**Above-knee prosthetic leg, right side, with a controlled knee and a sensing foot**

**Who and why**
- For people amputated above the knee, who fall because the knee gives way and the sole feels nothing.
- Each leg is fitted to one wearer; 50 a year.
- A nerve stimulator, supplied separately, receives the leg's readings by radio.

**What it does**
- Resists knee bending with up to 40 N m, under control, at up to 400°/s.
- Swings with at most 2.5 N m of drag.
- Bends at least 105°, for sitting and kneeling.
- Can be kept straight by hand with a flat battery.
- Reports knee angle, leg load, and pressure at heel, outer edge, ball and big toe.
- Knee control lasts 48 hours on a charge, sole sensing 16.

**Limits**
- Complete with socket and shoe: 4.4 kg.
- Knee, when straight: 85 mm wide, 95 mm deep.
- Added height inside the shoe: 4 mm.

**Loads**
- Wearer up to 136 kg.
- Each step: 1600 N on the heel, 40 mm behind the leg's axis, then under the toes, 175 mm ahead of it.
- Straight knee: 115 N m pressing it straighter. Kept straight by hand: 77 N m bending it, 175 N m in a stumble.
- Kneeling: half the wearer's weight, at moments all of it.
- Rain, sweat, -10 to 40 °C.

**Must fit**
- Knee centre 548 mm above the floor; the limb ends 114 mm above that centre.
- Limb, depth by width: about 118 x 115 mm at 70 mm above its end, 139 x 135 mm at 150 mm.
- Trainer, size 43, 10 mm heel rise.
- The clinic's modular fittings: 30 mm tube, pyramids held by four set screws, four M6 screws on a 36 mm square.
- At least 6° of tilt each way at socket, shin and foot; free choice of toe-out.

---

## Resist the knee, don't drive it

The hip can swing the leg. What the wearer lacks is resistance at the right moment. A motor braking 40 N m at 400°/s (7 rad/s) would handle 280 W, and the hip would have to turn its reducer in every swing, against a drag limit of 2.5 N m. A hydraulic cylinder on a 30 mm crank would carry 1.3 kN and could fit, but a motor would have to move its valve within each step.

I choose a magnetorheological brake directly on the knee axis: iron-filled oil that stiffens in a magnetic field. It has no gears and no valve. Without current it lets go, so the wearer also needs a mechanical lock. No hand reaches that in mid-step, so a vibration motor must warn of low charge in time. This need is missed: how strong the motor must be to be felt through socket and liner, and where it sits, has to be worked out.

## Seventy-six thin films

One disc with two films, at a shear stress of 37 kPa, would need a diameter of 127 mm for 40 N m. The knee may be only 95 mm deep. So I stack 75 spring-steel blades, 0.2 mm thick, in 16.9 mm between two pole plates, which leaves 76 films of 0.025 mm. Thirty-eight blades key into the drum, which belongs to the thigh; thirty-seven key onto a spline fixed to the shin. They overlap between radii of 18.75 and 23.75 mm, so 40 N m needs 40 / (76 x 2π/3 x (23.75³ - 18.75³) mm³) = 37 kPa. I estimate 45 N m at full current, still to be tested.

The coil has 200 turns round a 23 mm mild-steel core and takes 2.9 Ω x 1.6 A = 4.6 V when cool, within reach of a 7.4 V pack. The blades are cut from strip and ground as one batch, because their total thickness sets the films.

## Keeping the fluid in and the balls dry

Spring-loaded PTFE lips run on the chromed rims of the pole plates. O-rings at both ends of the bobbin shut the way to the coil. A sprung 8 mm piston under the top pyramid takes up expansion: 50 mm² x 2.8 mm = 0.14 ml.

Two sealed 40 x 52 x 7 mm bearings carry the knee. The 1600 N puts 0.8 kN on each, and the stop of the straight knee 1.67 kN at right angles to it: 1.9 kN together before side loads, against a rating of 5.3 kN. They are bonded to their hubs where they settle, so the tie screws don't load the balls.

## One fork from knee to shin

The frame is a fork milled from one block of 7075-T6, with 8 mm ears. At 50 a year this needs no casting tools. Each ear takes a pivot pin, six M4 screws and a dowel from the brake. The drum is milled from the same alloy, and its seal and bearing seats are finished in one set-up after broaching.

Under the frame sits a hollow load cell with a 33/24 mm waist. The toe load's moment falls from 280 N m at the ankle to 115 at the knee. At an estimated 178 N m the cell sees 178,000 / 2541 mm³ = 70 MPa in the waist, and an estimated 150 in the fillet. All shin load passes through it, because the covers stay clear of the pyramid.

## Straight, bent and locked

A tooth under the drum lands on two rubber bumpers, then 1.6° later on the steel stop blocks round them. Late stance thus closes on steel and never crushes the rubber. At 120° the drum's pad meets slopes on the same blocks. A spring strut runs between them; it pushes with 51 N at 33 mm, or 1.7 N m, towards straight, and passes over centre at 68° so that the shin stays bent in sitting.

The lock is a hardened pawl that props the tooth at a lever of 26 mm. A stumble of 175 N m gives 6.7 kN. A 6 mm journal should not carry that alone, so the pawl's 9.9 mm hub lies in a saddle of the frame: 6700 / (9.9 x 5) = 135 MPa on average. The tooth passes the same force on to the knee's bearings, 33 mm apart. The pawl stands 2.25 mm outside the right one, which takes 6.7 x 35.25 / 33 = 7.2 kN, more than its rating. A spring past centre holds it open or locked. If it is set with the knee bent, it gives way to the tooth and drops in when the knee straightens.

## Fittings and height

From knee centre to limb end, drum, pyramid and adapter take 84.6 mm, and socket floor, anchor plate and liner end 29.5 mm, which makes the 114 mm. Pyramids and receivers are turned and milled from titanium Ti-6Al-4V; in stainless steel they would weigh 0.3 kg more. The tube is of the same alloy, turned to 30 mm. At the ankle it may see 1600 N x 175 mm / 1276 mm³ = 220 MPa. That is close to what bare 7075 bears at every step, and an anodic skin would lower the limit, while the titanium bears over 400 MPa. The tube still needs a fatigue test.

## A foot of three leaves

Carbon-epoxy leaves would be an estimated 0.6 kg lighter and give about twice as far, but they need moulds and curing. I mill the two upper leaves from 7075 plate and cut and roll the sole leaf. This is the design's main compromise.

The upper leaves are 48 mm wide and 11.5 mm thick behind the ankle. Toe load bends them there with 1600 N x 211 mm / (2 x 48 x 11.5² / 6 mm³) = 160 MPa. With curvature and uneven sharing I estimate a peak of 215, against about 250 that bare 7075-T6 bears from step to step. They are painted, because an anodic skin would start fatigue cracks. A 90 Shore A rubber pad props the sole leaf at heel strike.

## Socket, covers and sole

The socket changes with every wearer, so it is sintered from nylon with a 4.5 mm wall and sealed with paint to hold suction. The knee's covers and the ankle box are sintered too; 50 a year don't pay for moulds. The knee cap has a backing that lies on both frame ears, for kneeling, and a wall between them that is 4.5 mm thick in the middle and 3 mm beside the ears.

The insole holds seven force sensors on one foil between two 1 mm foam layers, with a 1.5 mm spacer: 3.5 mm in all.

## Two circuits, no wire across a joint

Battery, board, coil and angle sensors all stay with the shin. Two Hall sensors in the left ear read a ring magnet on the drum. The knee's circuits draw 29 mA at 3.3 V. A switching regulator, at an estimated 85%, takes 29 x 3.3 / (7.4 x 0.85) = 15 mA for them from the pack, and the coil takes 6 mA on average: 1800 mAh / 21 mA = 85 h. A linear regulator would take the full 29 mA. The insole's lead runs to a box strapped at the ankle, with its own cell and radio: 500 mAh / 20 mA = 25 h. No cable follows the tube.

Liner, bearings, seals, fluid, magnet, cells, foil, foot shell and trainer are bought.

## Building and servicing

The coil and spline group goes into the half-closed drum. Blades are then laid in one by one, wet with fluid and in view, before the second plate closes the stack. Piston, fluid and top pyramid follow. The brake is lowered into the fork, its dowels and coil leads running in slots of the ears.

The shin cover comes off downwards once the knee's tube clamp is removed, and gives access to the board and, once the tray is unscrewed, to the battery. Sock, strap and box are pulled down to reach the foot's set screws.

## Check against the brief

- **40 N m:** estimated 45, to be tested. The heaviest wearer's 1335 N overcomes 40 N m at a lever of 30 mm, near 7° of flexion; beyond that the hip must help.
- **400°/s and 2.5 N m of drag:** no gearing stands in the way, but the fluid does. At its 0.28 Pa s at 40 °C the films alone drag with 76 x 0.28 Pa s x 7 rad/s x π/2 x (23.75⁴ - 18.75⁴) mm⁴ / 0.025 mm = 1.8 N m. Seals and leftover magnetism add to that, and at -10 °C the fluid is several times as thick, so the 2.5 N m are missed in the cold. Wider films or a thinner fluid have to be worked out for -10 °C; to be tested.
- **Bending:** met, 120° against 105°.
- **Straight by hand:** works without current. At 77 N m the right bearing takes 7.2 x 77 / 175 = 3.2 kN of its 5.3, but the stumble is missed. At 175 N m the right bearing is loaded beyond its rating and the saddle's worst spot may just yield; to be tested. A second pawl in the left ear must take half: 6.7 / 2 = 3.4 kN on each bearing if both touch the tooth together; how evenly they share is to be tested. How one knob sets both, through a link clear of the swinging spring strut, and where the angle sensors go instead, has to be worked out.
- **Readings:** all provided, and sent by radio from knee and ankle. Which protocol the nerve stimulator needs is to be asked of the buyer.
- **Running time:** by calculation 85 h at the knee and 25 h at the ankle. If age and cold each take 20%, the knee still has 1800 x 0.8 x 0.8 / (15 + 6) = 55 h, where a linear regulator would leave it 33. The ankle has just 500 x 0.8 x 0.8 / 20 = 16 h, exactly what it needs; to be tested, and the box has room for a thicker cell if that falls short.
- **Mass:** missed. I estimate 4.8 kg against 4.4, and the metal leaves are the cause. Carbon-epoxy must replace them, as 215 MPa of 250 also risks a fall: 4.8 - 0.6 = 4.2 kg. Their thickness, lay-up and moulds have to be worked out. The second pawl and the vibration motor will add to the total, which is to be weighed.
- **Knee size:** met, 75.5 mm of 85 over the lock's knob and 85 mm of 95 in depth.
- **In the shoe:** met, 3.5 mm of 4.
- **Heel and toe loads, 115 N m on the stop:** to be tested in fatigue, leaves and tube first. The foot is stiff, with about 13 mm of give at the toe.
- **Kneeling:** with a 3.2 mm wall, full weight would bring the cap to an estimated 40 MPa, where the nylon bears about 42. Its 4.5 mm are 40% more: 40 / 1.4² = 20 MPa in bending. That leaves out the 3 mm beside the ears: their stress has to be worked out, and the wall thickened outwards if they can't bear it; to be tested.
- **Rain, sweat and cold:** in the knee, seals, a rubber apron and the piston provide for them; to be tested. On the ankle box, removable caps of glued rubber sheet close the windows for plug and switch, which would let rain in. A rubber seal grips the insole's plug, and clear resin fills the lamp holes. The lid is bedded in silicone sealant, renewed whenever it has been off. The strap runs over the lid, as under it it would draw water in. The box too is to be tested.
- **Fit:** met for heights (548 and 114 mm), limb (118 x 115 and 139 x 135 mm inside the liner), shoe (10 mm heel rise) and fittings (30 mm tube, four M6 on 36 mm); tilt is 7° each way against 6°, and the tube turns freely for toe-out.

## A leg that can still drop its wearer

The model that follows doesn't have the vibration motor, the second pawl, the carbon-epoxy leaves or the wider films or thinner fluid for the cold yet. All four changes hold up its release.

design.py (build123d, millimetres) builds the pieces and their assembly, and ends with product, the parts list, where each made piece names the folder of its shop programs. Its other words: bodies: what moves as one, the first standing still; joins: how the copies of a body hold; joints: a tree, each at 0 in the pose drawn; after: joints that move first; holds_by: the pair that keeps a setting, or hand, or load; stops: copies that meet at the end of a range; loops: pins that close a linkage; springs: their two ends; order: each copy with the way it comes from, and how far; show: about six seconds of the product at work; stands: false if it is held, hung or bolted down; mounted: what a wall, door or bench holds; comes_out: pulls right out; bends: pressed aside as the other moves; in_place: wound, tied or threaded where it sits; carries: the load of its use; yearly: how many are made in a year; spec: the ratings, loads, sizes and flows of such a product; drives: what moves each axis; tools: tool points with their payload; harnesses: wires and cables with their ends, holds and runs, cut to length. Part 1 of 4:

FILE: design.py
"""Above-knee prosthesis: socket, magnetorheological knee, tube, leaf foot, sensor insole and ankle radio.

x is to the wearer's right, y forward, z up. The knee's pieces are measured from the middle of its axis.
"""
import functools
import math

from build123d import *


# ---- Heights above the floor
KNEE_Z = 548
TUBE_SHOWN = (209, 294)

# ---- Screws: clearance hole and countersunk head (ISO 10642) by thread
CLEAR = {2: 2.2, 2.5: 2.7, 3: 3.4, 4: 4.3, 5: 5.3, 6: 6.4, 8: 8.4}
SUNK = {3: 6.72, 4: 8.96, 5: 11.2, 6: 13.44}
PITCH = {2: 0.4, 2.5: 0.45, 3: 0.5, 4: 0.7, 5: 0.8, 6: 1, 8: 1.25}
PILOT, BOARD_HOLE = 1.7, 2.4  # for thread-forming screws 2.2
COARSE_HOLE = 3.1  # for M2.5 (ISO 273), where a printed piece is located elsewhere
LEAD_IN = 0.4
SNAP_PLAY, SNAP_HOOK = 0.3, 0.8


def polar(r, angle):
    return r * math.cos(math.radians(angle)), r * math.sin(math.radians(angle))


def circle_of(r, count, first=0):
    return [polar(r, first + k * 360 / count) for k in range(count)]


def corners(x, y):
    return [(x, y), (-x, y), (-x, -y), (x, -y)]


# ---- Standard prosthetic pyramid and its receiver, measured from the centre of the dome
DOME_R, POST_D = 22, 20
PYRAMID_H, PYRAMID_W, PYRAMID_ANGLE, ROOT_R = 11, 16.5, 14, 3.2
HOLLOW_D, HOLLOW_TOP, HOLLOW_R = 24, 13, 2  # under the dome
FLANGE_TOP, FLANGE_T, FLANGE_W, FLANGE_R = 13, 4, 43, 5.5
FLANGE_HOLES, PYRAMID_SCREW_L, SPOT_FACE = corners(15.5, 15.5), 12, 13  # M5
SPIGOT_D, SPIGOT_H, RECESS_H = 35, 1.4, 1.6
PIN_FIT = 0.02  # a dowel's hole is reamed so much under size where it grips, and over size where it slides
SLIP = 0.04  # taken off each shaft that is pushed into its bore by hand
RIM_Z, RECEIVER_D, RECEIVER_BORE = 15.6, 38, 24
OPENING_W, OPENING_R = 24.6, 9.4  # the pyramid tilts in a rounded square, which leaves each set screw 7 mm of thread, and 5 at full tilt
GRIP_Z, SET_SCREW_L, ALIGN_RANGE = 26.8, 14, 7
BITE = 0.03  # of each set screw's tip into the pyramid, at 15 N m
LAND_Z = math.sqrt(DOME_R ** 2 - (POST_D / 2) ** 2)
PYRAMID_TOP, FLANGE_SEAT = LAND_Z + PYRAMID_H, FLANGE_TOP - FLANGE_T

# ---- Standard 30 mm tube and its clamps
TUBE_D, TUBE_BORE, TUBE_SEAT, TUBE_EDGE = 30, 25.4, 19, 0.6
KNEE_CLAMP, ANKLE_CLAMP = (54, 35, 4), (42, 33.5, 0)  # length, diameter of the band that is drawn shut, and the collar beyond its lug
WAIST_D, WAIST_Z, BAND_H, STEP_D = 33.5, 22, 17, 35.5
LUG_W, LUG_OUT, LUG_H, LUG_R, PINCH_Y, PINCH_SEAT = 20, 25, 12, 3.5, 19.5, 8
SLIT_W, SLIT_SAW_D, SLIT_SAW_AT = 1.5, 63, (-18, 11)  # the saw's centre: y, and z beyond the clamp's end
ADAPTER_L, ADAPTER_W, ADAPTER_T, ADAPTER_R, ADAPTER_WAIST, ADAPTER_BORE, SCALLOP_D = 44, 52, 6, 8, 35, 31, 15.5  # clear of the calf in kneeling, at any alignment
FLANGE_BLANK, LUG_BLANK, ADAPTER_BLANK = 57, 53, 68  # as turned, before their outlines are milled
SOCKET_HOLES = corners(18, 18)  # standard four-hole pattern, M6 on 36 mm
SOCKET_FLOOR, ANCHOR_D, ANCHOR_BORE, ANCHOR_T = 10, 66, 32, 9.53

# ---- Brake, along the knee's axis
BLADES, BLADE_T, BLADE_GAP = 75, 0.2, 0.025  # a brake's blades are ground as one batch, until their pack measures 15 within 0.1
STACK = 8.45  # half the room between the pole plates
CORE_D, CORE_END, PIVOT_D, PIVOT_PRESS, PIVOT_THREAD, PIVOT_HEAD = 23, 16, 10, 0.04, 8, (13, 1)
BOBBIN_D, BOBBIN_FLANGE, COIL_D = 24.1, 1.55, 29  # six layers of 33 and 34 turns, 0.392 over the enamel, and a wrap of tape; the last lead comes down beside them
GLAND = 1.3  # the bobbin's chamfer wedges each O-ring into the corner between spline and pole plate, the fluid's only way inward
SPLINE_BORE, SPLINE_D, FLUTE_D = 29.5, 37, 3.6
RING_LEAD_IN, RING_RAMP = 0.2, 20  # width and slope of the lead-in for the O-ring at each mouth of the spline
RING_RAMP_L = RING_LEAD_IN / math.tan(math.radians(RING_RAMP))
FLUTES = circle_of(18.8, 6)
TIES = circle_of(8.4, 4, 45)  # screwed into the core, on the dry side of the O-rings
DOWELS, DOWEL_D, DOWEL_L = [polar(16.6, angle) for angle in (30, 150, 210, 270, 330)], 2, 8  # they take the braking torque from the spline into blind holes of the pole plates
KEY_AT, KEY_D, KEY_L = (0, 16.5), 4, 16  # this dowel takes it on to the hub, and clocks the hub in the slot of the ear
POLE_D, POLE_T, BLIND, TIE_SEAT, TIE_HEAD_D, TIE_THREAD = 46, 5, 3.2, 15.5, 5, 6
POLE_RIM, POLE_BOSS_D = 12.5, 39.5  # the rim ends short of the bearing
LEAD_AT, LEAD_D, BOBBIN_LEAD_D, BOBBIN_LEAD_DEEP = (0, 11.6), 3.1, 1.8, 1.5
SLEEVE = (2, 3, 22)  # bore, outside and length of the sleeve that takes the coil's leads through hub and ear
FORK_PLAY, SHOULDER_PLAY = 0.04, 0.15  # between each hub and its ear, and its bearing
DRUM_BORE, KEYWAYS, KEYWAY_W, KEYWAY_TO = 48, 24, 3, 24.7  # the keyways' corners lie 0.25 under the seals' seats
BLADE_PLAY, BLADE_CLEAR = 0.1, 0.5  # on diameter: where a blade is keyed, and where it runs free
SEAL_D, SEAL_X, SEAL_W = 50, 9.2, 3.8
BLADE_LEAD_IN, SEAL_RAMP = 0.6, 30  # the chamfer that finds the blades; the slope of the lead-in over which a seal is pushed
RAMP_L = LEAD_IN / math.tan(math.radians(SEAL_RAMP))
BEARING_BORE, BEARING_D, BEARING_W, BEARING_X = 40, 52, 7, 13
BEARING_SEAL_BORE, BEARING_SEAL_T = 44.4, 0.6  # a seal on each side keeps sweat and rain from the balls
BEARING_SEAT, SHOULDER_D, MAGNET_BORE, MAGNET_SEAT = BEARING_D - 0.025, 43, 45, BEARING_D + 0.3  # the bearing's seat is N7
EAR_SCREWS = circle_of(14.5, 6)
DRUM_R, DRUM_HALF, PAD_HALF, PAD_Z, DRUM_FILLET = 29, 21.5, 22, 34, 3.5
TOOTH_BACK, TOOTH_Z, TOOTH_RAMP = -5, -36.7, 35
KNEE_RANGE = 120

# ---- Filling port and expansion piston, in the hollow under the top pyramid
# The piston gives 0.14 ml, for fluid between -10 and 80 C, and its spring keeps about 1 bar on the seals.
PORT_Z, FILL_X, FILL_RING = PAD_Z - RECESS_H, 6, (4.2, 8, 1)
PISTON_X, PISTON_BORE, PISTON_PLAY, PISTON_FLOOR, PASSAGE_D = -4.5, 8, 0.1, 26.2, 2.5
PISTON_H, PISTON_STEM_D, PISTON_STROKE = 4.5, 4.4, (-1, 1.8)  # down to the floor, and up until its stem meets the pyramid
PISTON_RING, PISTON_ROOT, PISTON_GROOVE = (5.5, 1.5), 5.6, (1, 3)
PISTON_Z, PISTON_ROOF = PISTON_FLOOR - PISTON_STROKE[0], PAD_Z - FLANGE_SEAT + HOLLOW_TOP
PISTON_SPRING_D, PISTON_WIRE, PISTON_COILS, PISTON_SPRING_FREE = 6, 0.5, 4, 11.5
PISTON_SPRING_FITTED = round(PISTON_ROOF - PISTON_Z - PISTON_H, 2)

# ---- Frame
EAR_R, EAR_IN, EAR_OUT, NECK_HALF, FRAME_FILLET = 32, 22, 30, 22, 8
EDGE_THREAD, PAD_THREAD = 6.5, (9.25, 1.25)  # depths of blind threads; the pad's with the drilled length beyond it
EAR_SLOT, EAR_LEAD_IN = (KEY_D + 0.1, 8.5), (1, 4)  # width and foot of the slot that is open to the top of each ear; the fork's mouth
TAPER_OUT_Z, TAPER_IN_Z, TAPER_SIDE_Z = -62, -116, -126
BASE_OUT, BASE_IN, BASE_HALF, BASE_T, CROTCH_R = 23.5, 19.5, 17, 9, 6.5
WINDOW = [(-13, -68, 7), (-10, -148, 7), (8, -148, 7), (8, -68, 7)]
COIL_WAY_W, COIL_WAY_X, COIL_WAY_Y, COIL_WAY_TOP = 3.4, 27, -6.7, -19  # the groove for the coil's leads in the right ear
HALLS, SENSOR_X, SENSOR_WINDOW = [polar(BEARING_D / 2, 270 + side * 22.5) for side in (1, -1)], 24.3, 5.5  # over the ring magnet's rim in the left ear
SENSOR_POCKET = [(side * y, z, 3.3) for side in (1, -1) for y, z in [(14, -19.5), (14, -36), (4.5, -37.5), (4.5, -76)][::side]]
ANGLE_BOARD, ANGLE_BOARD_Z, ANGLE_BOARD_HOLES = (26, 15, 1), -28, [(-9.5, -4), (9.5, -4)]
STOP_NOSE, STOP_IN, STOP_SCREWS = -26, 7, [(-15, -49), (-15, -60.5)]
STOP_END, STOP_SHANK, STOP_NECK = -65.5, (-18.6, -10), (-40, -46)  # each block narrows to a shank for its screws: its end, its back and front, and where it narrows
STOP_DOWEL, STOP_DOWEL_D, STOP_DOWEL_L = (-15, -39.5), 6, 20  # pressed through ear and block, it takes the stop's 2.2 kN at 115 N m, with 78 MPa
BUMPER, BUMPER_POCKET, BUMPER_Z = (12, 4, 4.76), (12.8, 5), -34.5  # the pair takes 0.25 J, so the brake slows the swinging shin to 60 degrees a second before it lands
OVERRUN = 1.6  # degrees past straight, where each bumper is squeezed by 20% and fills its pocket, and the tooth lies flat on the steel round it
CELL_H, CELL_D, CELL_FLANGE, CELL_TOP, CELL_PILOT = 29, 38, 9, 8.5, (10, 2)  # the load cell
CELL_WAIST, CELL_BORE, CELL_ROOF, CELL_COVE = 33, 24, 18.5, 3  # 178 N m at toe-off give 70 MPa in the waist and 150 in its fillet, which no thread reaches
CELL_FILLET = (CELL_D - CELL_WAIST) / 2
CELL_SCREWS, CELL_THREAD = corners(8, 11), (8.25, 1.25)
GAUGE_Z, GAUGE_W, GAUGE_T = 11.7, 5, 0.6

# ---- Lock: a pawl that props the drum's tooth, with 6.7 kN in a stumble of 175 N m. Its hub then lies in a saddle of the frame, in line with that force.
# Unloaded it turns in an oil-soaked bush, and a spring past centre holds it on its stop, open or locked, with 0.05 N m.
# Set while the knee is bent, it gives way to the tooth by 30 degrees
LOCK_AT, LOCK_D, LOCK_PLAY, LOCK_RANGE = (12.5, -41.5), 6, 0.05, 90
LOCK_BORE, HUB_PLAY = 10, 0.1  # one reamed bore makes the bush's seat and the saddle
LOCK_BUSH_L, LOCK_BUSH_FLANGE, LOCK_BUSH_T, LOCK_BUSH_CH = 10, 14, 2, 0.3
SADDLE_X, SADDLE_Y, SADDLE_Z, SADDLE_FOOT, SADDLE_R, SADDLE_ROOT = 16.5, 14, (-54, -39.5), (-57, -38), 6.4, 1.5
CHEEK_Y, CHEEK_Z = 25.5, (-59, -51)  # the frame's front stands out beside the lock: how far, and where it runs back
LOCK_END, LOCK_SHOULDER, LOCK_ROOT, CROSS_PIN, CROSS_PIN_X = 37.8, (8.5, 21.85), 0.4, (2, 16), 35
TAIL_X, PAWL_X, PAWL_R, PAWL_W, PAWL_AIM, PAWL_GAP, PAWL_FILLET, TAIL_R, TAIL_W = 13, 16, 13, 6.3, 144, 0.15, 3.2, 11, 8
LOCK_BLANK = 2 * TAIL_R + TAIL_W + 0.5  # as turned, before pawl and tail are milled
LOCK_STOP_R, LOCK_STOP_D, LOCK_STOP_L = 12.5, 4, 18
SPRING_POST_D, POST_X, POST_NECK, POST_R, POST_BACK = 3, 8, (2, 1.4), 12, (15, 176)  # the spring's posts: on the tail, and behind the pawl
LOCK_SPRING_X, LOCK_SPRING_D, LOCK_WIRE, LOCK_COILS, LOCK_SPRING_FREE = 10.3, 4.5, 0.7, 20, 22.3  # over its hooks; it pulls with 17 N when open, and 8 when locked
KNOB_D, KNOB_X, DIAL_T, WING_R = 19, (30.4, 39), 3.2, 4.8  # the wing points back when open, and up when locked; it stands 4 mm out for the fingers
STOP_AIM = PAWL_AIM + LOCK_RANGE + math.degrees(math.asin((PAWL_W + LOCK_STOP_D) / 2 / LOCK_STOP_R))
TAIL_AIM = STOP_AIM + LOCK_RANGE + math.degrees(math.asin((TAIL_W + LOCK_STOP_D) / 2 / LOCK_STOP_R))
LOCK_STOP, TAIL_POST, FRAME_POST = [(LOCK_AT[0] + y, LOCK_AT[1] + z) for y, z in (polar(LOCK_STOP_R, STOP_AIM), polar(POST_R, TAIL_AIM), polar(*POST_BACK))]
HOOK_OVER = POST_NECK[0] / 2 + LOCK_WIRE
LOCK_SPRING_FITTED = round(math.dist(TAIL_POST, FRAME_POST) + 2 * HOOK_OVER, 2)

# ---- Extension spring and its strut
CRANK, CRANK_R, CRANK_HALF, CRANK_PIN, CRANK_BUSH = polar(33, 210), 3.8, 3, 3, 4.5
ANCHOR, ANCHOR_PIN = (16, -108), 5
STRUT_D, ROD_D, ROD_L, GUIDE_D, GUIDE_L, GUIDE_FLOOR = 12.4, 5, 66, 8, 52, 7
EYE_HALF, EYE_R, FORK_HALF, FORK_DEEP, ROD_COLLAR = 3.5, 3, 3.15, 8, (12, 14)
GUIDE_FOOT, GUIDE_FLAT, GUIDE_COLLAR, VENT_Z, VENT_D = 4.5, 4, (5, 7), 9, 1.5
SPACER = (ANCHOR_PIN + 0.2, 8.5, EAR_IN - GUIDE_FLAT - 0.1)  # bore, outside, length
SPRING_WIRE, SPRING_COILS, SPRING_FREE = 1.6, 26, 106  # 51 N and 1.7 N m when straight; over centre at 68 degrees
STRUT_L = math.dist(CRANK, ANCHOR)
SPRING_FITTED = round(STRUT_L - ROD_COLLAR[1] - GUIDE_COLLAR[1], 2)

# ---- Knee electronics
MAIN_BOARD, MAIN_BOARD_Y, MAIN_BOARD_Z = (40, 78, 1.6), -26.5, -88.5
MAIN_BOARD_HOLES = [(-16.5, 22), (16.5, 22), (-16.5, -28), (16.5, -28)]
JACK_AT, JACK_D, JACK_H, PORT_D, PORT_Y, PORT_CAP = (11, -61), 8, 10.5, 10.5, (-41.6, -39.4), (13, 1)  # the charging jack faces back, behind a port in the shin cover
SWITCH_H, BOARD_R = 5, 2
BATTERY, BATTERY_Y, BATTERY_Z = (34, 20, 52), -19.4, -148
TRAY_T, TRAY_HALF, PAD_T, PAD_SQUEEZED, APRON_T = 1.5, 27, 1.5, 1, 1
BATTERY_CATCH = (-17, -3, 18)  # from y, to y, and the arm's length
TRAY_SCREWS, TRAY_SILL, DRAIN = [(24.7, -66), (-24.7, -66)], -57, (-15, -9, 2.5)  # the drain in the tray's back: from x, to x, and its height
TRAY_TAB_Y, TRAY_TAB_Z, TRAY_TAB_W = -19.5, -160, 8  # the third screw goes into the frame's base, so that no hole weakens the rear struts
KNEE_CAP_SCREWS = [(25.5, -63), (-25.5, -63)]

# ---- Foot
# 1600 N on the toe, the heaviest wearer's peak, pull the leaves with 215 MPa, their ankle holes with 135 and their forefoot holes with 120;
# bare 7075-T6 bears about 250 from step to step.
LEAF_T, LEAF_W, SPLIT_W = 6.35, 48, 5
LEAF_START, LEAF_FLAT = 26, -7  # the leaves are clamped flat between these, so that their holes lie well inside the grip
LEAF_R, LEAF_TURN, LEAF_TAPER, LEAF_GAP, LEAF_EASE = (41.5, 56.5), 167, 1.5, 2, 400
CLAMPED_T, BACK_T, INSTEP_T, FOREFOOT_T = 12, 11.5, 10.5, (9, 5.5)  # of each upper leaf; at the forefoot, of the outer and the inner
SPLIT_SAW = [(75, 24), (150, 16)]  # the way of the saw's centre, which splits them
HEEL_PAD_Y, HEEL_PAD_W = (-24, 4), 25
GRIP_HEEL, GRIP_TOE, GRIP_LIP, GRIP_RIBS = (-26, -41), 180, 3, (-8, 11)  # the cover's ribs for the sole leaf: where the heel's and their hooks end, where the toe's begin
HEEL_Y, TOE_Y, HEEL_RISE, LAND_FALL = -48, 194, 9, 4.5
BOLT_Y, BOLT_X, LEAF_OVER = 116, 12.5, (24, 13)  # the outer and the inner leaf end so far ahead of the bolts
SOLE_LEAF = [(-24, HEEL_Y, 13), (18, HEEL_Y, 13), (24, 60, 200), (26, 140, 120), (12, TOE_Y, 8), (-22, TOE_Y, 14), (-32, 140, 120), (-26, 60, 200)]
SOLE_SPLIT_Y = 80
NUT_D, NUT_HOLE, NUT_L, NUT_FLANGE, NUT_FLATS = 10, 10.4, 6, (17, 1.8), 15
FOOT_BLOCK, FOOT_BLOCK_Y, FOOT_BLOCK_R, FOOT_LIP, CHANNEL_W = (52, 49, 13), 2, 10, 2.5, LEAF_W + 0.4
FOOT_BOLTS, FOOT_BOLT_SEAT = [(-7.5, 7.5), (7.5, 7.5)], (14.5, 6.3)
CLAMP_PLATE, CLAMP_NOSE = (44, 35, 12.7), 3

# ---- Insole
INSOLE = [(-33, -56, 28), (25, -56, 28), (30, 45, 200), (37, 135, 110), (17, 202, 22), (-25, 202, 22), (-45, 135, 110), (-38, 45, 200)]
INSOLE_T, SPACER_T, FOIL_T = 1, 1.5, 0.5
SENSORS = [(-4, -30), (10, 8), (11, 72), (17, 126), (-4, 140), (-25, 134), (-14, 180)]  # heel, outer arch, metatarsal heads, big toe
SENSOR_D, DISC_D, TRACK_W, TAB_AT = 16, 11, 8, (33.5, 33)
LEAD_WAY = [(33.5, 33, 19), (34.5, 33, 34), (35, 33, 47), (32.5, 33, 58), (28.5, 33, 70)]

# ---- Ankle box: x forward, y up and z outward from its back
BOX, BOX_R, BOX_CROWN, BOX_WALL, LID_T = (48, 104, 18), 5, 3.5, 2, 4.5
BOX_AT, BOX_LEAN = (33, 1, 123), 2
BOX_PAD, BOX_PAD_X = (10, 16, 3.5), 10  # a saddle, which straddles the set screw under it
LID_SCREWS = corners(19.5, 47.5)
ANKLE_BOARD, ANKLE_BOARD_AT = (42, 52, 1.6), (0, -18, 7)
ANKLE_BOARD_HOLES = [(-17.5, 22.5), (17.5, 22.5), (0, -22.5)]
CELL, CELL_Y, CELL_SWELL, CELL_HOOK = (30, 37, 5), 31, 0.8, 0.45
ANKLE_LAMPS, PEEP_D = [(6, 12), (-13, -11.5)], 1.6  # on the board
HEADER_AT, HEADER_PINS, HEADER_PITCH = (15, -4), 8, 2.54  # on the board
PLUG, PLUG_TOP, PLUG_SEAL = (9, 26), 32.5, (2, 1.5)  # the seal's width and thickness
USB_Y, SLIDER_Y = -20, -21  # on the board
BOX_WINDOW, WINDOW_UP = (13, 11), 1.3  # the windows' middles lie so far over the board
WINDOW_CAP = (1.5, 1, 0.2)  # how far its rim laps over the wall, the rim's thickness, and how much its foot is squeezed
STRAP_W, STRAP_T, STRAP_Z, STRAP_TILT, STRAP_TAIL = 20, 1.2, (167, 155), 17, -28

# ---- Heights that follow from the above
SOCKET_BALL_Z = KNEE_Z + PAD_Z - FLANGE_SEAT
SOCKET_Z = SOCKET_BALL_Z + RIM_Z + ADAPTER_L
SHIN_BALL_Z = TUBE_SHOWN[1] + KNEE_CLAMP[0] + RIM_Z
FOOT_BALL_Z = TUBE_SHOWN[0] - ANKLE_CLAMP[0] - RIM_Z
TUBE_Z = FOOT_BALL_Z + RIM_Z + TUBE_SEAT
TUBE_L = SHIN_BALL_Z - RIM_Z - TUBE_SEAT - TUBE_Z
CELL_Z = SHIN_BALL_Z - FLANGE_SEAT - KNEE_Z
BASE_Z = CELL_Z + CELL_H
LEAF_TOP = FOOT_BALL_Z + FLANGE_SEAT - FOOT_BLOCK[2]

# ---- Knee covers. Rows of a skin: z, back, front, half width, fullness; for the foot also its share of a last's shape, and its middle in x
HOUSING = [(-197, -27, 27, 27, 3.5), (-149, -33, 30.5, 30.3, 3.4), (-114, -39, 33.5, 33.8, 3.4), (-80, -43, 36.5, 35.3, 3.5),
           (-55, -42.5, 38.5, 35, 3.7), (-36, -40, 40, 34.8, 3.9), (-18, -38, 42.3, 36, 4), (0, -37.5, 42.3, 36.5, 4),
           (12, -35.7, 40.7, 36.4, 3.9), (22, -31.4, 36, 35.6, 3.6), (29, -26, 29.4, 33.8, 3.2), (34, -20, 23, 30.8, 2.8),
           (37, -15, 17.5, 27.5, 2.5)]
COVER_WALL, SEAM = 2, 0.4
COVER_TOP, COVER_DROP = -24, 1.5  # the shin cover's rim: its height in front, and how far it lies under the stop faces behind
CAP_TAIL = [(-26, -41, 0), (24.5, -64, 14), (26.5, -23, 0)]
CAP_BOSS_D, CAP_SCREW_X = 9.5, 36.3
DISH_D, DISH_WALL, TICK = 20, 1.2, (3, 1, 0.6)  # the recess round the lock, and the marks at which its wing points
KNEE_CAP_BACK, BIB_HALF, BIB_END = 23.5, 20, -66
KNEE_CAP_TAB = [(22, -67), (24.5, -67), (24.5, -60), (28, -52), (28, -20), (22, -20)]
TOOTH_WAY_R, ROD_WAY_Y = 37.8, 33.5  # the room in the knee cap for the drum's tooth and the spring rod
COVER_SCREW_Z, COVER_SCREW_X = -160, 29
RIB_Y, RIB_Z, RIB_W = (-12, 18), (-64, -58), 2.5  # ribs that steady the shin cover on the frame
PROP_X, PROP_Y, PROP_Z, PROP_PLAY, PROP_RAMP = 23.5, -35.5, (-80, -72), 0.15, 12  # two props on the tray, and their pads in the cover, take the pressure on the calf
PANEL_W, PANEL_TOP, PANEL_R, PANEL_HIGH, PANEL_BEVEL, BASE_EDGE = 41, -133, 8, 1.2, 35, 1.8
BUTTON_Z, BUTTON_D, BUTTON_Y, BUTTON_FLANGE, STEM_D = -80, 11, -42, (14, 2.6, 3.4), 5  # sunk 1 mm into the calf
BUTTON_GAP = 1.1  # the stem stands off the key by more than tray, board, key and cover can stray together, 0.86
MEMBRANE_D, MEMBRANE_FREE_D, MEMBRANE_Y, MEMBRANE_T = 26, 20, -37.8, 0.5  # seals the button's hole, and holds the button out against the cover
LAMPS, LAMP_D, LAMP_Y, LAMP_L = [(0, -54), (-7, -59)], 3, -42.7, 8

# ---- Socket, measured from its floor
SOCKET = [(0, -37, 37, 37, 2.2), (12, -46, 47, 47, 2.1), (38, -55, 57, 56, 2), (100, -64, 69, 65, 2), (180, -73, 81, 75, 2.2), (255, -79, 91, 82, 2.3)]
BRIM_Z, BRIM_RISE = 228, 20  # low in the groin, high on the hip
FLARE, FLARE_R, SEAT_R, SEAT_AT = 80, 6, 24, 240  # the brim rolls outward, and widens to a seat for the ischium
SOCKET_WALL, LINER_WALL, LINER_END = 4.5, 3, 10
SEAL_RING_Z, SEAL_RING_H = (75, 87), 0.6
VALVE_AT, VALVE_D, VALVE_L, VALVE_HEAD = (0, 61, 42), 16, 5.5, (24, 7)

# ---- Foot cover, socks and trainer, measured from the floor
BED_Z, BED_SLOPE = 20, 3  # the trainer's footbed under the tube; its slope gives 10 mm of heel rise
FOOT_X = -4
FOOT = [(8, -55, 205, 39, 2.8, 1, FOOT_X), (18, -58, 209, 40, 2.8, 1, FOOT_X), (28, -60, 205, 40, 2.8, 0.9, FOOT_X),
        (38, -60, 180, 39, 2.8, 0.6, FOOT_X), (48, -60, 150, 37.5, 2.8, 0.25, FOOT_X), (58, -60, 108, 34.5, 3, 0, -3),
        (70, -60, 66, 32.5, 3.4, 0, -2.5), (82, -60, 47, 32.5, 4.1, 0, -2.3), (88, -60, 43, 32.5, 4.5, 0, -2)]
SHELL_WALL, SHELL_TOP = 2.5, 72
SOCK_T, SOCK_EASE = 0.8, 0.3
SHOE_SOCK = FOOT + [(95, -61, 41, 34, 4.2, 0, -3.5), (101, -60, 39, 33, 4.2, 0, -2.5), (107, -59, 38, 33.5, 4.1, 0, -3), (116, -54, 34, 30.5, 4.6, 0, -0.5), (124, -52, 33, 30, 4.6, 0, -0.3)]
LEAF_SOCK = FOOT + [(102, -60, 37, 32, 4.8, 0, -0.7), (116, -57, 35, 32, 4.8, 0, -0.3),
                        (134, -47, 35, 32, 4.4, 0, 0), (152, -35, 34.5, 32, 3.8, 0, 0.5), (166, -31, 33, 32, 3.3, 0, 0.5), (176, -29, 31, 31, 2.6, 0, 0),
                        (184, -30, 32, 33, 2.3, 0, 0), (192, -28, 30, 31, 2.2, 0, 0), (198, -21, 21, 21, 2, 0, 0), (204, -17, 17, 17, 2, 0, 0), (216, -16, 16, 16, 2, 0, 0)]
CUFF_Z, HEM_Z = 195.5, 116
SHOE = [(-1, -63, 219, 48, 2.9, 1, -3), (8, -66, 223, 49, 2.9, 1, -3), (18, -67, 222, 48, 2.9, 0.9, -3), (30, -68, 217, 47, 2.8, 0.7, -3),
        (42, -69, 193, 46, 2.8, 0.5, -3), (53, -69, 156, 45, 2.7, 0.2, -3.5), (64, -68, 114, 43, 2.8, 0, -3.5), (78, -68, 74, 40.5, 3.2, 0, -3.5),
        (92, -68, 54, 39, 3.6, 0, -3.5), (106, -67, 48, 39, 3.7, 0, -3.5)]
COLLAR = [(-80, 92), (-58, 86), (-40, 73), (-14, 65), (16, 65), (33, 72), (42, 104)]  # y, z of the trainer's rim
SOLE_LINE = [(-80, 5), (-35, 0), (135, 0), (190, 2.5), (235, 8)]  # y, z of the tread, with heel bevel and toe spring
SOLE_H, OVERLAY, WELT_H, WELT_T = 11, 1, 3.5, 2.2
COUNTER = [(-90, 5), (12, 5), (-12, 34), (-42, 56), (-90, 62)]
HEEL_TAB = [(-90, 55), (-50, 55), (-59, 70), (-59, 100), (-90, 100)]
PIPING, STRIPE, PIPING_W = [(-56, 74), (-36, 59), (-10, 52), (24, 56), (52, 70), (78, 90)], [(92, 8), (112, 30), (140, 46), (176, 58)], 3.5
LACES, LACE_HALF, LACE_W = range(76, 134, 8), 16, 4


def eased(rows, count):
    """Rows at even steps, on curves that pass through the given rows without overshooting them."""
    rows = [(*r, 0, 0)[:7] for r in rows]
    steps = [math.hypot(b[0] - a[0], max(abs(v - u) for u, v in zip(a[1:4], b[1:4])) * 0.6) for a, b in zip(rows, rows[1:])]
    rates = [[(v - u) / h for u, v in zip(a, b)] for a, b, h in zip(rows, rows[1:], steps)]
    slopes = [rates[0], *([2 * p * q / (p + q) if p * q > 0 else 0 for p, q in zip(a, b)] for a, b in zip(rates, rates[1:])), rates[-1]]
    out = []
    for i in range(count):
        s, k = i * sum(steps) / (count - 1), 0
        while k < len(steps) - 1 and s > steps[k]:
            s, k = s - steps[k], k + 1
        t, h = s / steps[k], steps[k]
        out.append([(1 + 2 * t) * (1 - t) ** 2 * a + t * (1 - t) ** 2 * h * p + t * t * (3 - 2 * t) * b + t * t * (t - 1) * h * q
                    for a, b, p, q in zip(rows[k], rows[k + 1], slopes[k], slopes[k + 1])])
    return out


def on_row(row, angle):
    """The point of a row's outline at that angle: 0 is on the right, 90 in front. A last has a full heel, a waist and a wide ball."""
    z, back, front, half, full, last, middle = row
    c, s = polar(1, angle)
    full *= 1 - 0.2 * last * s
    size = (abs(c) ** full + abs(s) ** full) ** (-1 / full)
    half *= 1 + last * (0.12 * size * s - 0.13 * math.exp(-((size * s + 0.15) / 0.35) ** 2))
    return Vector(middle + half * size * c, (back + front) / 2 + (front - back) / 2 * size * s, z)


@functools.cache
def lofted(rows, inset):
    around = 28
    grid = [[on_row(row, 180 + (k + 0.5) * 360 / around) for k in range(around)] for row in eased(rows, max(20, 3 * len(rows) - 6))]
    wires = []
    for i, ring in enumerate(grid):
        below, above, points = grid[max(i - 1, 0)], grid[min(i + 1, len(grid) - 1)], []
        for k, point in enumerate(ring):
            out = (ring[(k + 1) % around] - ring[k - 1]).cross(above[k] - below[k]).normalized()
            if i in (0, len(grid) - 1):
                out = Vector(out.X, out.Y, 0) / (1 - out.Z ** 2)
            points.append(point - out * inset)
        wires.append(Wire([Edge.make_spline(points, periodic=True, parameters=list(range(around + 1)))]))
    return Solid.make_loft(wires)


def skin(rows, inset=0):
    """The smooth solid through the rows, or the one that lies inset within it."""
    return lofted(tuple(rows), inset)


def across(outline, x0=-100, x1=100):
    """A side view (y, z), drawn across from x0 to x1."""
    with BuildPart() as prism:
        with BuildSketch(Plane.YZ.offset(x0)):
            add(rounded([(*p, 0)[:3] for p in outline]) if isinstance(outline, list) else outline)
        extrude(amount=x1 - x0, dir=(1, 0, 0))
    return prism.part


def block(x, y, z):
    """The box between two values each of x, y and z."""
    return Solid.make_box(abs(x[1] - x[0]), abs(y[1] - y[0]), abs(z[1] - z[0]), Plane((min(x), min(y), min(z))))


def peg(at, along, d, length):
    return Solid.make_cylinder(d / 2, length, Plane(at, z_dir=along))


def sunk_hole(at, along, thread, depth, clear=6):
    """Room for a countersunk screw whose head's face lies at that point."""
    r, head = CLEAR[thread] / 2, SUNK[thread] / 2
    return Plane(at, z_dir=along) * turned([(0, -clear), (head, -clear), (head, 0), (r, head - r), (r, depth), (0, depth)])


def turned(profile):
    """A half section (r, z) revolved about z. A third number is the radius of the arc that leads to its point."""
    with BuildPart() as body:
        with BuildSketch(Plane.XZ):
            with BuildLine():
                for a, b in zip(profile, profile[1:] + profile[:1]):
                    RadiusArc(a[:2], b[:2], b[2]) if len(b) > 2 else Line(a[:2], b[:2])
            make_face()
        revolve(axis=Axis.Z)
    return body.part


def ring_profile(bore, outside, length, z=0):
    return [(bore / 2, z), (outside / 2, z), (outside / 2, z + length), (bore / 2, z + length)]


def ring(bore, outside, length, z=0):
    return turned(ring_profile(bore, outside, length, z))


def bed(lift=0):
    """The trainer's footbed, or a plane that much above it."""
    return Plane(Pos(0, 0, BED_Z) * Rot(-BED_SLOPE, 0, 0)).offset(lift)


def above(plane):
    return plane * block((-300, 300), (-300, 300), (0, 400))


def under_line(points, lift=0, smooth=True):
    """All that lies under a line through points (y, z), across the whole foot."""
    points = [(y, z + lift) for y, z in points]
    with BuildSketch() as side:
        with BuildLine():
            Spline(*points) if smooth else FilletPolyline(*points, radius=300)
            Polyline(points[-1], (250, points[-1][1]), (250, -30), (points[0][0], -30), points[0])
        make_face()
    return across(side.sketch)


def rounded(points):
    """The face inside corners (x, y, radius)."""
    arcs = []
    for a, b, c in zip(points[-1:] + points, points, points[1:] + points[:1]):
        corner, r = Vector(*b[:2]), b[2]
        u, v = (Vector(*a[:2]) - corner).normalized(), (Vector(*c[:2]) - corner).normalized()
        half = math.acos(u.dot(v)) / 2
        arcs.append((corner + u * r / math.tan(half), corner + (u + v).normalized() * r * (1 / math.sin(half) - 1), corner + v * r / math.tan(half)))
    with BuildSketch() as sketch:
        with BuildLine():
            for arc, following, point in zip(arcs, arcs[1:] + arcs[:1], points):
                if point[2]:
                    ThreePointArc(*arc)
                Line(arc[2], following[0])
        make_face()
    face = sketch.face()
    return face if face.normal_at().Z > 0 else -face


def along_y(outline, y0, y1):
    """A view from behind (x, z), drawn through from y0 to y1."""
    with BuildPart() as prism:
        with BuildSketch(Plane.XZ.offset(-y0)):
            add(outline)
        extrude(amount=y1 - y0, dir=(0, 1, 0))
    return prism.part


def pad(x, y, r):
    """A rectangle between two values each of x and y, with round corners."""
    return rounded([(x[0], y[0], r), (x[1], y[0], r), (x[1], y[1], r), (x[0], y[1], r)])


def tapped(at, along, thread, depth, beyond=None):
    """A blind tapped hole: the thread, the drilled hole beyond it, and the drill's point."""
    r = (thread - PITCH[thread]) / 2
    end = depth + (beyond or 2 * PITCH[thread])
    return Plane(at, z_dir=along) * turned([(0, -1), (thread / 2, -1), (thread / 2, depth), (r, depth), (r, end), (0, end + r * math.tan(math.radians(20)))])


def cut(*tools):
    """Takes these bodies out of the piece that is being built."""
    add(list(tools), mode=Mode.SUBTRACT)


def keep(region):
    """Keeps what lies in the region of the piece that is being built."""
    add(region, mode=Mode.INTERSECT)


def catch(side, half, foot, top, span, thick, hook=SNAP_HOOK):
    """An arm that stands beside a cell of that half width, and whose barb hooks over its top."""
    inner = half + SNAP_PLAY
    points = [(inner, foot), (inner + thick, foot), (inner + thick, top + 2.6), (inner + 0.2, top + 2.6), (half - hook, top + 0.6), (half - hook, top), (inner, top)]
    return along_y(rounded([(side * x, z, 0) for x, z in points]), *span)


def seat(at, z, x=None):
    return Location(Plane(at, x_dir=x, z_dir=z))


# ======== Pyramids, receivers and tube

def dome_r(z):
    return math.sqrt(DOME_R ** 2 - z ** 2)


def flange_outline():
    return pad((-FLANGE_W / 2, FLANGE_W / 2), (-FLANGE_W / 2, FLANGE_W / 2), FLANGE_R)


def pyramid_profile():
    spigot, under = (SPIGOT_D - SLIP) / 2, FLANGE_SEAT - SPIGOT_H
    return [(0, HOLLOW_TOP), (HOLLOW_D / 2 - HOLLOW_R, HOLLOW_TOP), (HOLLOW_D / 2, HOLLOW_TOP - HOLLOW_R, HOLLOW_R), (HOLLOW_D / 2, under),
            (spigot - LEAD_IN, under), (spigot, under + LEAD_IN), (spigot, FLANGE_SEAT), (FLANGE_BLANK / 2, FLANGE_SEAT), (FLANGE_BLANK / 2, FLANGE_TOP),
            (dome_r(FLANGE_TOP), FLANGE_TOP), (POST_D / 2, LAND_Z, -DOME_R), (POST_D / 2, PYRAMID_TOP - 1), (POST_D / 2 - 1, PYRAMID_TOP), (0, PYRAMID_TOP)]


def pyramid_half(z):
    return PYRAMID_W / 2 - (PYRAMID_TOP - z) * math.tan(math.radians(PYRAMID_ANGLE))


def flank_outline():
    """What is milled away beside one face of the pyramid."""
    top = PYRAMID_TOP + POST_D / 2
    return rounded([(pyramid_half(LAND_Z), LAND_Z, ROOT_R), (POST_D, LAND_Z, 0), (POST_D, top, 0), (pyramid_half(top), top, 0)])


def make_pyramid():
    with BuildPart() as pyramid:
        add(turned(pyramid_profile()))
        extrude(flange_outline(), PYRAMID_TOP, mode=Mode.INTERSECT)
        flank = across(flank_outline(), -POST_D, POST_D)
        for turn in range(0, 360, 90):
            cut(Rot(0, 0, turn) * flank)
        cut(*[sunk_hole((x, y, FLANGE_TOP), (0, 0, -1), 5, FLANGE_T + 1) for x, y in FLANGE_HOLES])
        cut(*[peg((x, y, FLANGE_TOP), (0, 0, 1), SPOT_FACE, PYRAMID_H) for x, y in FLANGE_HOLES])
    return pyramid.part


def set_screw_seats():
    """Where the four set screws' tips bear on the pyramid; z points out along each screw."""
    out = polar(1, -PYRAMID_ANGLE)
    return [Rot(0, 0, turn) * seat((pyramid_half(GRIP_Z), 0, GRIP_Z), (out[0], 0, out[1]), (0, 1, 0)) for turn in range(0, 360, 90)]


def receiver_seat():
    """The mouth of a receiver: from its bore, over the spherical seat and the rim, to the band of the set screws."""
    return [(RECEIVER_BORE / 2, dome_r(RECEIVER_BORE / 2)), (dome_r(RIM_Z), RIM_Z, DOME_R), (RECEIVER_D / 2 - 1.5, RIM_Z), (RECEIVER_D / 2, RIM_Z + 4)]


def receiver_holes():
    """The opening for the pyramid, and the holes of the set screws."""
    half = (-OPENING_W / 2, OPENING_W / 2)
    return [plate(pad(half, half, OPENING_R), RIM_Z + TUBE_SEAT), *[place * peg((0, 0, 0), (0, 0, 1), 8, RECEIVER_D / 2) for place in set_screw_seats()]]


def clamp_profile(length, band_d, collar, stock=0):
    end, bore, step = RIM_Z + length, TUBE_D / 2 - stock, RIM_Z + WAIST_Z
    band = [(WAIST_D / 2, end - BAND_H - 1), (band_d / 2, end - BAND_H)] if band_d > WAIST_D else []
    lug = [(band_d / 2, end - collar - LUG_H), (LUG_BLANK / 2, end - collar - LUG_H), (LUG_BLANK / 2, end - collar)] + ([(WAIST_D / 2, end - collar), (WAIST_D / 2, end)] if collar else [])
    return [*receiver_seat(), (RECEIVER_D / 2, RIM_Z + 14), (STEP_D / 2, RIM_Z + 17), (STEP_D / 2, step - 1.2), (WAIST_D / 2, step), *band, *lug,
            (bore + stock + LEAD_IN, end), (bore, end - LEAD_IN - stock), (bore, RIM_Z + TUBE_SEAT), (RECEIVER_BORE / 2, RIM_Z + TUBE_SEAT)]


def lug_outline(band_d):
    with BuildSketch() as lug:
        Circle(band_d / 2)
        add(rounded([(-LUG_W / 2, 0, 0), (-LUG_W / 2, -LUG_OUT, 3), (LUG_W / 2, -LUG_OUT, 3), (LUG_W / 2, 0, 0)]))
        fillet(lug.vertices().filter_by_position(Axis.Y, -band_d / 2, -1), LUG_R)
    return lug.face()


def clamp(length, band_d, collar):
    end = RIM_Z + length
    screw_z = end - collar - LUG_H / 2
    with BuildPart() as body:
        add(turned(clamp_profile(length, band_d, collar)))
        with BuildSketch(Plane.XY.offset(end - collar - LUG_H)):
            Circle(2 * LUG_OUT)
            add(lug_outline(band_d), mode=Mode.SUBTRACT)
        extrude(amount=LUG_H, mode=Mode.SUBTRACT)
        cut(*receiver_holes())
        cut(peg((-SLIT_W / 2, SLIT_SAW_AT[0], end + SLIT_SAW_AT[1]), (1, 0, 0), SLIT_SAW_D, SLIT_W))
        cut(peg((0, -PINCH_Y, screw_z), (1, 0, 0), CLEAR[5], LUG_W), peg((0, -PINCH_Y, screw_z), (-1, 0, 0), 5, LUG_W))
        cut(peg((PINCH_SEAT, -PINCH_Y, screw_z), (1, 0, 0), 9, LUG_W))
    return body.part


def make_knee_clamp():
    return clamp(*KNEE_CLAMP)


def make_ankle_clamp():
    return clamp(*ANKLE_CLAMP)


def adapter_profile():
    end, band = RIM_Z + ADAPTER_L, RIM_Z + TUBE_SEAT
    return [*receiver_seat(), (RECEIVER_D / 2, band), (ADAPTER_WAIST / 2, band + 3), (ADAPTER_WAIST / 2, end - ADAPTER_T - 0.5), (ADAPTER_WAIST / 2 + 0.5, end - ADAPTER_T, 0.5),
            (ADAPTER_BLANK / 2, end - ADAPTER_T), (ADAPTER_BLANK / 2, end), (ADAPTER_BORE / 2, end), (ADAPTER_BORE / 2, band + 2), (RECEIVER_BORE / 2, band - 1.5)]


def adapter_outline():
    return pad((-ADAPTER_W / 2, ADAPTER_W / 2), (-ADAPTER_W / 2, ADAPTER_W / 2), ADAPTER_R)


def make_socket_adapter():
    under = RIM_Z + ADAPTER_L - ADAPTER_T
    with BuildPart() as adapter:
        add(turned(adapter_profile()))
        extrude(adapter_outline(), RIM_Z + ADAPTER_L, mode=Mode.INTERSECT)
        cut(*[peg((x, y, under), (0, 0, -1), SCALLOP_D, ADAPTER_L) for x, y in SOCKET_HOLES])
        cut(*[sunk_hole((x, y, under), (0, 0, 1), 6, ADAPTER_T + 1) for x, y in SOCKET_HOLES])
        cut(*receiver_holes())
    return adapter.part


def tube_profile():
    r, edge = (TUBE_D - SLIP) / 2, TUBE_EDGE
    return [(TUBE_BORE / 2, 0), (r - edge, 0), (r, edge), (r, TUBE_L - edge), (r - edge, TUBE_L), (TUBE_BORE / 2, TUBE_L)]


def make_tube():
    return turned(tube_profile())


# ======== Brake

def drum_outline(crank=False):
    """The drum from the side, with the pad for the pyramid and the tooth, whose back meets the bumpers and whose hollow front the pawl."""
    with BuildSketch() as side:
        add(pad((TOOTH_BACK, LOCK_AT[0]), (TOOTH_Z, 0), 0))
        SlotCenterPoint(Vector(LOCK_AT) + polar(PAWL_R, TOOTH_RAMP), LOCK_AT, 2 * (PAWL_R + PAWL_GAP), mode=Mode.SUBTRACT)
        fillet(side.vertices().group_by(Axis.Y)[0], 0.4)
        Circle(DRUM_R)
        add(rounded([(-PAD_HALF, 0, 0), (PAD_HALF, 0, 0), (PAD_HALF, PAD_Z, 0.5), (-PAD_HALF, PAD_Z, 0.5)]))
        if crank:
            SlotCenterPoint((CRANK[0] * 0.75, CRANK[1] * 0.75), CRANK, 2 * CRANK_R)
        fillet([v for v in side.vertices() if abs(math.hypot(v.X, v.Y) - DRUM_R) < 1e-4 and abs(v.Y) > 1], DRUM_FILLET)
    return side.face()


def spline_outline():
    """Corners of the keyways in the drum's bore. The blades' teeth lie in every second one; the others, the top one among them, carry the fluid."""
    inner = math.sqrt((DRUM_BORE / 2) ** 2 - (KEYWAY_W / 2) ** 2) - 0.3
    one = [(inner, -KEYWAY_W / 2), (KEYWAY_TO, -KEYWAY_W / 2), (KEYWAY_TO, KEYWAY_W / 2), (inner, KEYWAY_W / 2)]
    return [(x * c - y * s, x * s + y * c) for c, s in circle_of(1, KEYWAYS) for x, y in one]


def piston_bore():
    r = PISTON_BORE / 2
    return [(0, 0), (PASSAGE_D / 2, 0), (PASSAGE_D / 2, PISTON_FLOOR), (r, PISTON_FLOOR), (r, PORT_Z - RAMP_L), (r + LEAD_IN, PORT_Z), (0, PORT_Z)]


def make_drum():
    half = [(DRUM_BORE / 2, SEAL_X - BLADE_LEAD_IN), (DRUM_BORE / 2 + BLADE_LEAD_IN, SEAL_X), (SEAL_D / 2, SEAL_X), (SEAL_D / 2, BEARING_X - RAMP_L), (SEAL_D / 2 + LEAD_IN, BEARING_X),
            (BEARING_SEAT / 2, BEARING_X), (BEARING_SEAT / 2, BEARING_X + BEARING_W),
            (MAGNET_SEAT / 2, BEARING_X + BEARING_W), (MAGNET_SEAT / 2, DRUM_HALF - LEAD_IN), (MAGNET_SEAT / 2 + LEAD_IN, DRUM_HALF), (0, DRUM_HALF)]
    with BuildPart() as drum:
        add(across(drum_outline(), -DRUM_HALF, DRUM_HALF))
        add(across(drum_outline(crank=True), -CRANK_HALF, CRANK_HALF))
        cut(Plane.YZ * turned([(r, -x) for r, x in half[::-1]] + half))
        cut(across(spline_outline()))
        cut(peg((-DRUM_HALF, *CRANK), (1, 0, 0), CRANK_BUSH, 2 * DRUM_HALF))
        cut(peg((0, 0, PAD_Z), (0, 0, -1), SPIGOT_D, RECESS_H))
        cut(peg((FILL_X, 0, 0), (0, 0, 1), 4, PAD_Z), Pos(PISTON_X, 0) * turned(piston_bore()))
        cut(*[tapped((x, y, PAD_Z), (0, 0, -1), 5, *PAD_THREAD) for x, y in FLANGE_HOLES])
    return drum.part


def piston_profile():
    r, root, stem, (low, high), top = (PISTON_BORE - PISTON_PLAY) / 2, PISTON_ROOT / 2, PISTON_STEM_D / 2, PISTON_GROOVE, PISTON_ROOF - PISTON_STROKE[1] - PISTON_Z
    return [(0, 0), (r, 0), (r, low), (root, low), (root, high), (r, high), (r, PISTON_H), (stem, PISTON_H), (stem, top - LEAD_IN), (stem - LEAD_IN, top), (0, top)]


def make_piston():
    return turned(piston_profile())


def make_piston_spring():
    return ring(PISTON_SPRING_D - 2 * PISTON_WIRE, PISTON_SPRING_D, PISTON_SPRING_FITTED)

def outer_blade_outline():
    with BuildSketch() as blade:
        Circle((DRUM_BORE - BLADE_PLAY) / 2)
        with PolarLocations(KEYWAY_TO - BLADE_PLAY / 2 - 1.5, KEYWAYS // 2, start_angle=360 / KEYWAYS):
            RectangleRounded(3, KEYWAY_W - BLADE_PLAY, 0.2)
        Circle((SPLINE_D + BLADE_CLEAR) / 2, mode=Mode.SUBTRACT)
    return blade.face()


def inner_blade_outline():
    with BuildSketch() as blade:
        Circle((DRUM_BORE - BLADE_CLEAR) / 2)
        Circle((SPLINE_D + BLADE_PLAY) / 2, mode=Mode.SUBTRACT)
        with Locations(FLUTES):
            Circle((FLUTE_D - BLADE_PLAY) / 2)
    return blade.face()


def plate(outline, thickness):
    with BuildPart() as body:
        extrude(outline, thickness, dir=(0, 0, 1))
    return body.part


def make_outer_blade():
    return plate(outer_blade_outline(), BLADE_T)


def make_inner_blade():
    return plate(inner_blade_outline(), BLADE_T)


def mirrored(half):
    """A profile that is the same at both ends, from its upper half."""
    return [(r, -z) for r, z in half[::-1]] + half


def core_profile():
    r = (PIVOT_D - SLIP) / 2
    return mirrored([(CORE_D / 2, STACK - 0.3), (CORE_D / 2 - 0.3, STACK), (r, STACK), (r, CORE_END - LEAD_IN), (r - LEAD_IN, CORE_END), (0, CORE_END)])


def make_core():
    with BuildPart() as core:
        add(turned(core_profile()))
        with Locations(TIES):
            Hole((2.5 - PITCH[2.5]) / 2)
        cut(*[peg((x, y, end * STACK), (0, 0, -end), 2.5, TIE_THREAD) for x, y in TIES for end in (1, -1)])
    return core.part


def bobbin_profile():
    flange = (SPLINE_BORE - 0.1) / 2
    return mirrored([(BOBBIN_D / 2, STACK - BOBBIN_FLANGE), (flange, STACK - BOBBIN_FLANGE), (flange, STACK - GLAND), (flange - GLAND, STACK), (CORE_D / 2 + 0.05, STACK)])


def make_bobbin():
    with BuildPart() as bobbin:
        add(turned(bobbin_profile()))
        cut(Pos(*LEAD_AT, STACK) * turned([(0, -BOBBIN_LEAD_DEEP - 0.3 * BOBBIN_LEAD_D), (BOBBIN_LEAD_D / 2, -BOBBIN_LEAD_DEEP), (BOBBIN_LEAD_D / 2, 0), (0, 0)]))
    return bobbin.part


def make_coil():
    """The winding, with its two ends brought out through the bobbin's notch."""
    with BuildPart() as coil:
        add(ring(BOBBIN_D, COIL_D, 2 * (STACK - BOBBIN_FLANGE), BOBBIN_FLANGE - STACK))
        add([peg((x, BOBBIN_D / 2, STACK), (0, 0, -1), 0.5, 2 * BOBBIN_FLANGE) for x in (-0.4, 0.4)])
    return coil.part


def spline_profile():
    return mirrored([(SPLINE_D / 2, STACK - 0.2), (SPLINE_D / 2 - 0.2, STACK), (SPLINE_BORE / 2 + RING_LEAD_IN, STACK), (SPLINE_BORE / 2, STACK - RING_RAMP_L)])


def make_inner_spline():
    with BuildPart() as spline:
        add(turned(spline_profile()))
        with Locations(FLUTES):
            Hole(FLUTE_D / 2)
        with Locations(DOWELS):
            Hole((DOWEL_D + PIN_FIT) / 2)
    return spline.part


def pole_profile(stock=0):
    r, bore, end = POLE_D / 2, PIVOT_D / 2, STACK + POLE_T
    return [(bore, STACK + 0.5), (bore + 0.5, STACK), (r + stock, STACK), (r + stock, POLE_RIM - 3 * (0.3 + stock)), (r - 0.3, POLE_RIM),
            (POLE_BOSS_D / 2, POLE_RIM), (POLE_BOSS_D / 2, end), (bore, end)]


def make_pole_plate():
    with BuildPart() as pole:
        add(turned(pole_profile()))
        with Locations(TIES):
            Hole(CLEAR[2.5] / 2)
        with Locations(LEAD_AT):
            Hole(LEAD_D / 2)
        cut(*[peg((x, y, STACK), (0, 0, 1), DOWEL_D + PIN_FIT, BLIND) for x, y in DOWELS], peg((*KEY_AT, STACK + POLE_T), (0, 0, -1), KEY_D + PIN_FIT, BLIND))
    return pole.part


def hub_profile():
    """The bearing finds its own place on its seat, where it is bonded, so that the ties put no load on the balls."""
    r, bore, start, shoulder, end = (BEARING_BORE - PIN_FIT) / 2, PIVOT_D / 2, STACK + POLE_T, BEARING_X + BEARING_W + SHOULDER_PLAY, EAR_IN - FORK_PLAY
    return [(bore, start), (r - LEAD_IN, start), (r, start + LEAD_IN), (r, shoulder), (SHOULDER_D / 2, shoulder), (SHOULDER_D / 2, end - LEAD_IN), (SHOULDER_D / 2 - LEAD_IN, end), (bore, end)]


def make_hub():
    with BuildPart() as hub:
        add(turned(hub_profile()))
        with Locations([(x, y, EAR_IN) for x, y in TIES]):
            CounterBoreHole(CLEAR[2.5] / 2, TIE_HEAD_D / 2, EAR_IN - TIE_SEAT)
        with Locations(EAR_SCREWS):
            Hole(4 / 2)
        with Locations(KEY_AT):
            Hole((KEY_D + PIN_FIT) / 2)
        with Locations(LEAD_AT):
            Hole(LEAD_D / 2)
    return hub.part


def pivot_profile():
    pilot, r, (head, thick) = (PIVOT_D - SLIP) / 2, (PIVOT_D + PIVOT_PRESS) / 2, PIVOT_HEAD  # slides into the hub, and is pressed into the ear up to its head
    return [(0, CORE_END + 0.5), (pilot - LEAD_IN, CORE_END + 0.5), (pilot, CORE_END + 1.5), (pilot, EAR_IN), (r, EAR_IN + 0.3), (r, EAR_OUT),
            (head / 2, EAR_OUT), (head / 2, EAR_OUT + thick), (0, EAR_OUT + thick)]


def make_pivot_pin():
    with BuildPart() as pin:
        add(turned(pivot_profile()))
        cut(tapped((0, 0, EAR_OUT + PIVOT_HEAD[1]), (0, 0, -1), 3, PIVOT_THREAD))
    return pin.part


def make_fluid():
    """The fluid in its twelve channels and two end rings; the films between the blades are too thin to draw."""
    with BuildPart() as fluid:
        for z in (STACK + 0.1, 0.1 - SEAL_X):
            add(ring(POLE_D + 0.2, DRUM_BORE, SEAL_X - STACK - 0.2, z))
        with PolarLocations((DRUM_BORE / 2 + KEYWAY_TO) / 2 - 0.05, KEYWAYS // 2):
            Box(KEYWAY_TO - DRUM_BORE / 2 - 0.04, KEYWAY_W - 0.1, 2 * SEAL_X - 0.2)
    return fluid.part


def make_lip_seal():
    r, out = POLE_D / 2, SEAL_D / 2 + 0.04
    return turned([(r - 0.03, 0), (r + 0.6, 0), (r + 0.7, 2.6), (out - 0.7, 2.6), (out - 0.6, 0), (out, 0), (out, SEAL_W), (r + 0.2, SEAL_W), (r - 0.03, 0.8)])


def bearing_ring(inside, outside, balls=0, seal_bore=0):
    pitch, edge = (BEARING_BORE + BEARING_D) / 4, 0.4
    with BuildPart() as race:
        with BuildSketch(Plane.XZ) as section:
            with Locations(((inside + outside) / 4, BEARING_W / 2)):
                Rectangle((outside - inside) / 2, BEARING_W)
            chamfer(section.vertices(), edge)
            with Locations((pitch, BEARING_W / 2)):
                Circle(1.4 if balls else 1.56, mode=Mode.SUBTRACT)
        revolve(axis=Axis.Z)
        if balls:
            with Locations([(x, y, BEARING_W / 2) for x, y in circle_of(pitch, balls, 5)]):
                Sphere(1.5)
        if seal_bore:
            add([ring(seal_bore, inside, BEARING_SEAL_T, z) for z in (edge, BEARING_W - edge - BEARING_SEAL_T)])
    return race.part


# ======== Frame and what it carries

def frame_side():
    with BuildSketch() as side:
        Circle(EAR_R)
        add(rounded([(-NECK_HALF, 0, 0), (-NECK_HALF, TAPER_SIDE_Z, 60), (-BASE_HALF, BASE_Z, 1), (BASE_HALF, BASE_Z, 1), (NECK_HALF, TAPER_SIDE_Z, 60),
                     (NECK_HALF, CHEEK_Z[0], FRAME_FILLET), (CHEEK_Y, CHEEK_Z[1], FRAME_FILLET), (CHEEK_Y, 0, 0)]))
        fillet(side.vertices().filter_by_position(Axis.Y, -EAR_R, -1), FRAME_FILLET)
    return side.face()


def frame_front(saddle=False):
    top = EAR_R + 1
    right = [(BASE_OUT, BASE_Z, 0), (BASE_OUT, BASE_Z + BASE_T + 1, 20), (EAR_OUT, TAPER_OUT_Z, 20), (EAR_OUT, top, 0), (EAR_IN + EAR_LEAD_IN[0], top, 0),
             (EAR_IN, top - EAR_LEAD_IN[1], 0), (EAR_IN, TAPER_IN_Z, 20), (BASE_IN, BASE_Z + BASE_T, CROTCH_R)]
    lug = [(EAR_IN, SADDLE_FOOT[1], SADDLE_R), (SADDLE_X, SADDLE_Z[1], 0), (SADDLE_X, SADDLE_Z[0], 0), (EAR_IN, SADDLE_FOOT[0], SADDLE_R)] if saddle else []
    return rounded(right[:-2] + lug + right[-2:] + [(-x, z, r) for x, z, r in right[::-1]])


def base_back(z):
    """Where the frame's back lies at that height of its base."""
    return -BASE_HALF - (NECK_HALF - BASE_HALF) * (z - BASE_Z) / (TAPER_SIDE_Z - BASE_Z)


def sensor_screws():
    return [(y, ANGLE_BOARD_Z + z) for y, z in ANGLE_BOARD_HOLES]


def coil_way():
    return pad((COIL_WAY_Y - COIL_WAY_W / 2, COIL_WAY_Y + COIL_WAY_W / 2), (WINDOW[0][1] - 4, COIL_WAY_TOP), 1.6)


def ear_slot():
    """The hub's dowel and the coil's leads slide down it as the brake goes into the fork."""
    return pad((-EAR_SLOT[0] / 2, EAR_SLOT[0] / 2), (EAR_SLOT[1], EAR_R + 4), 2)
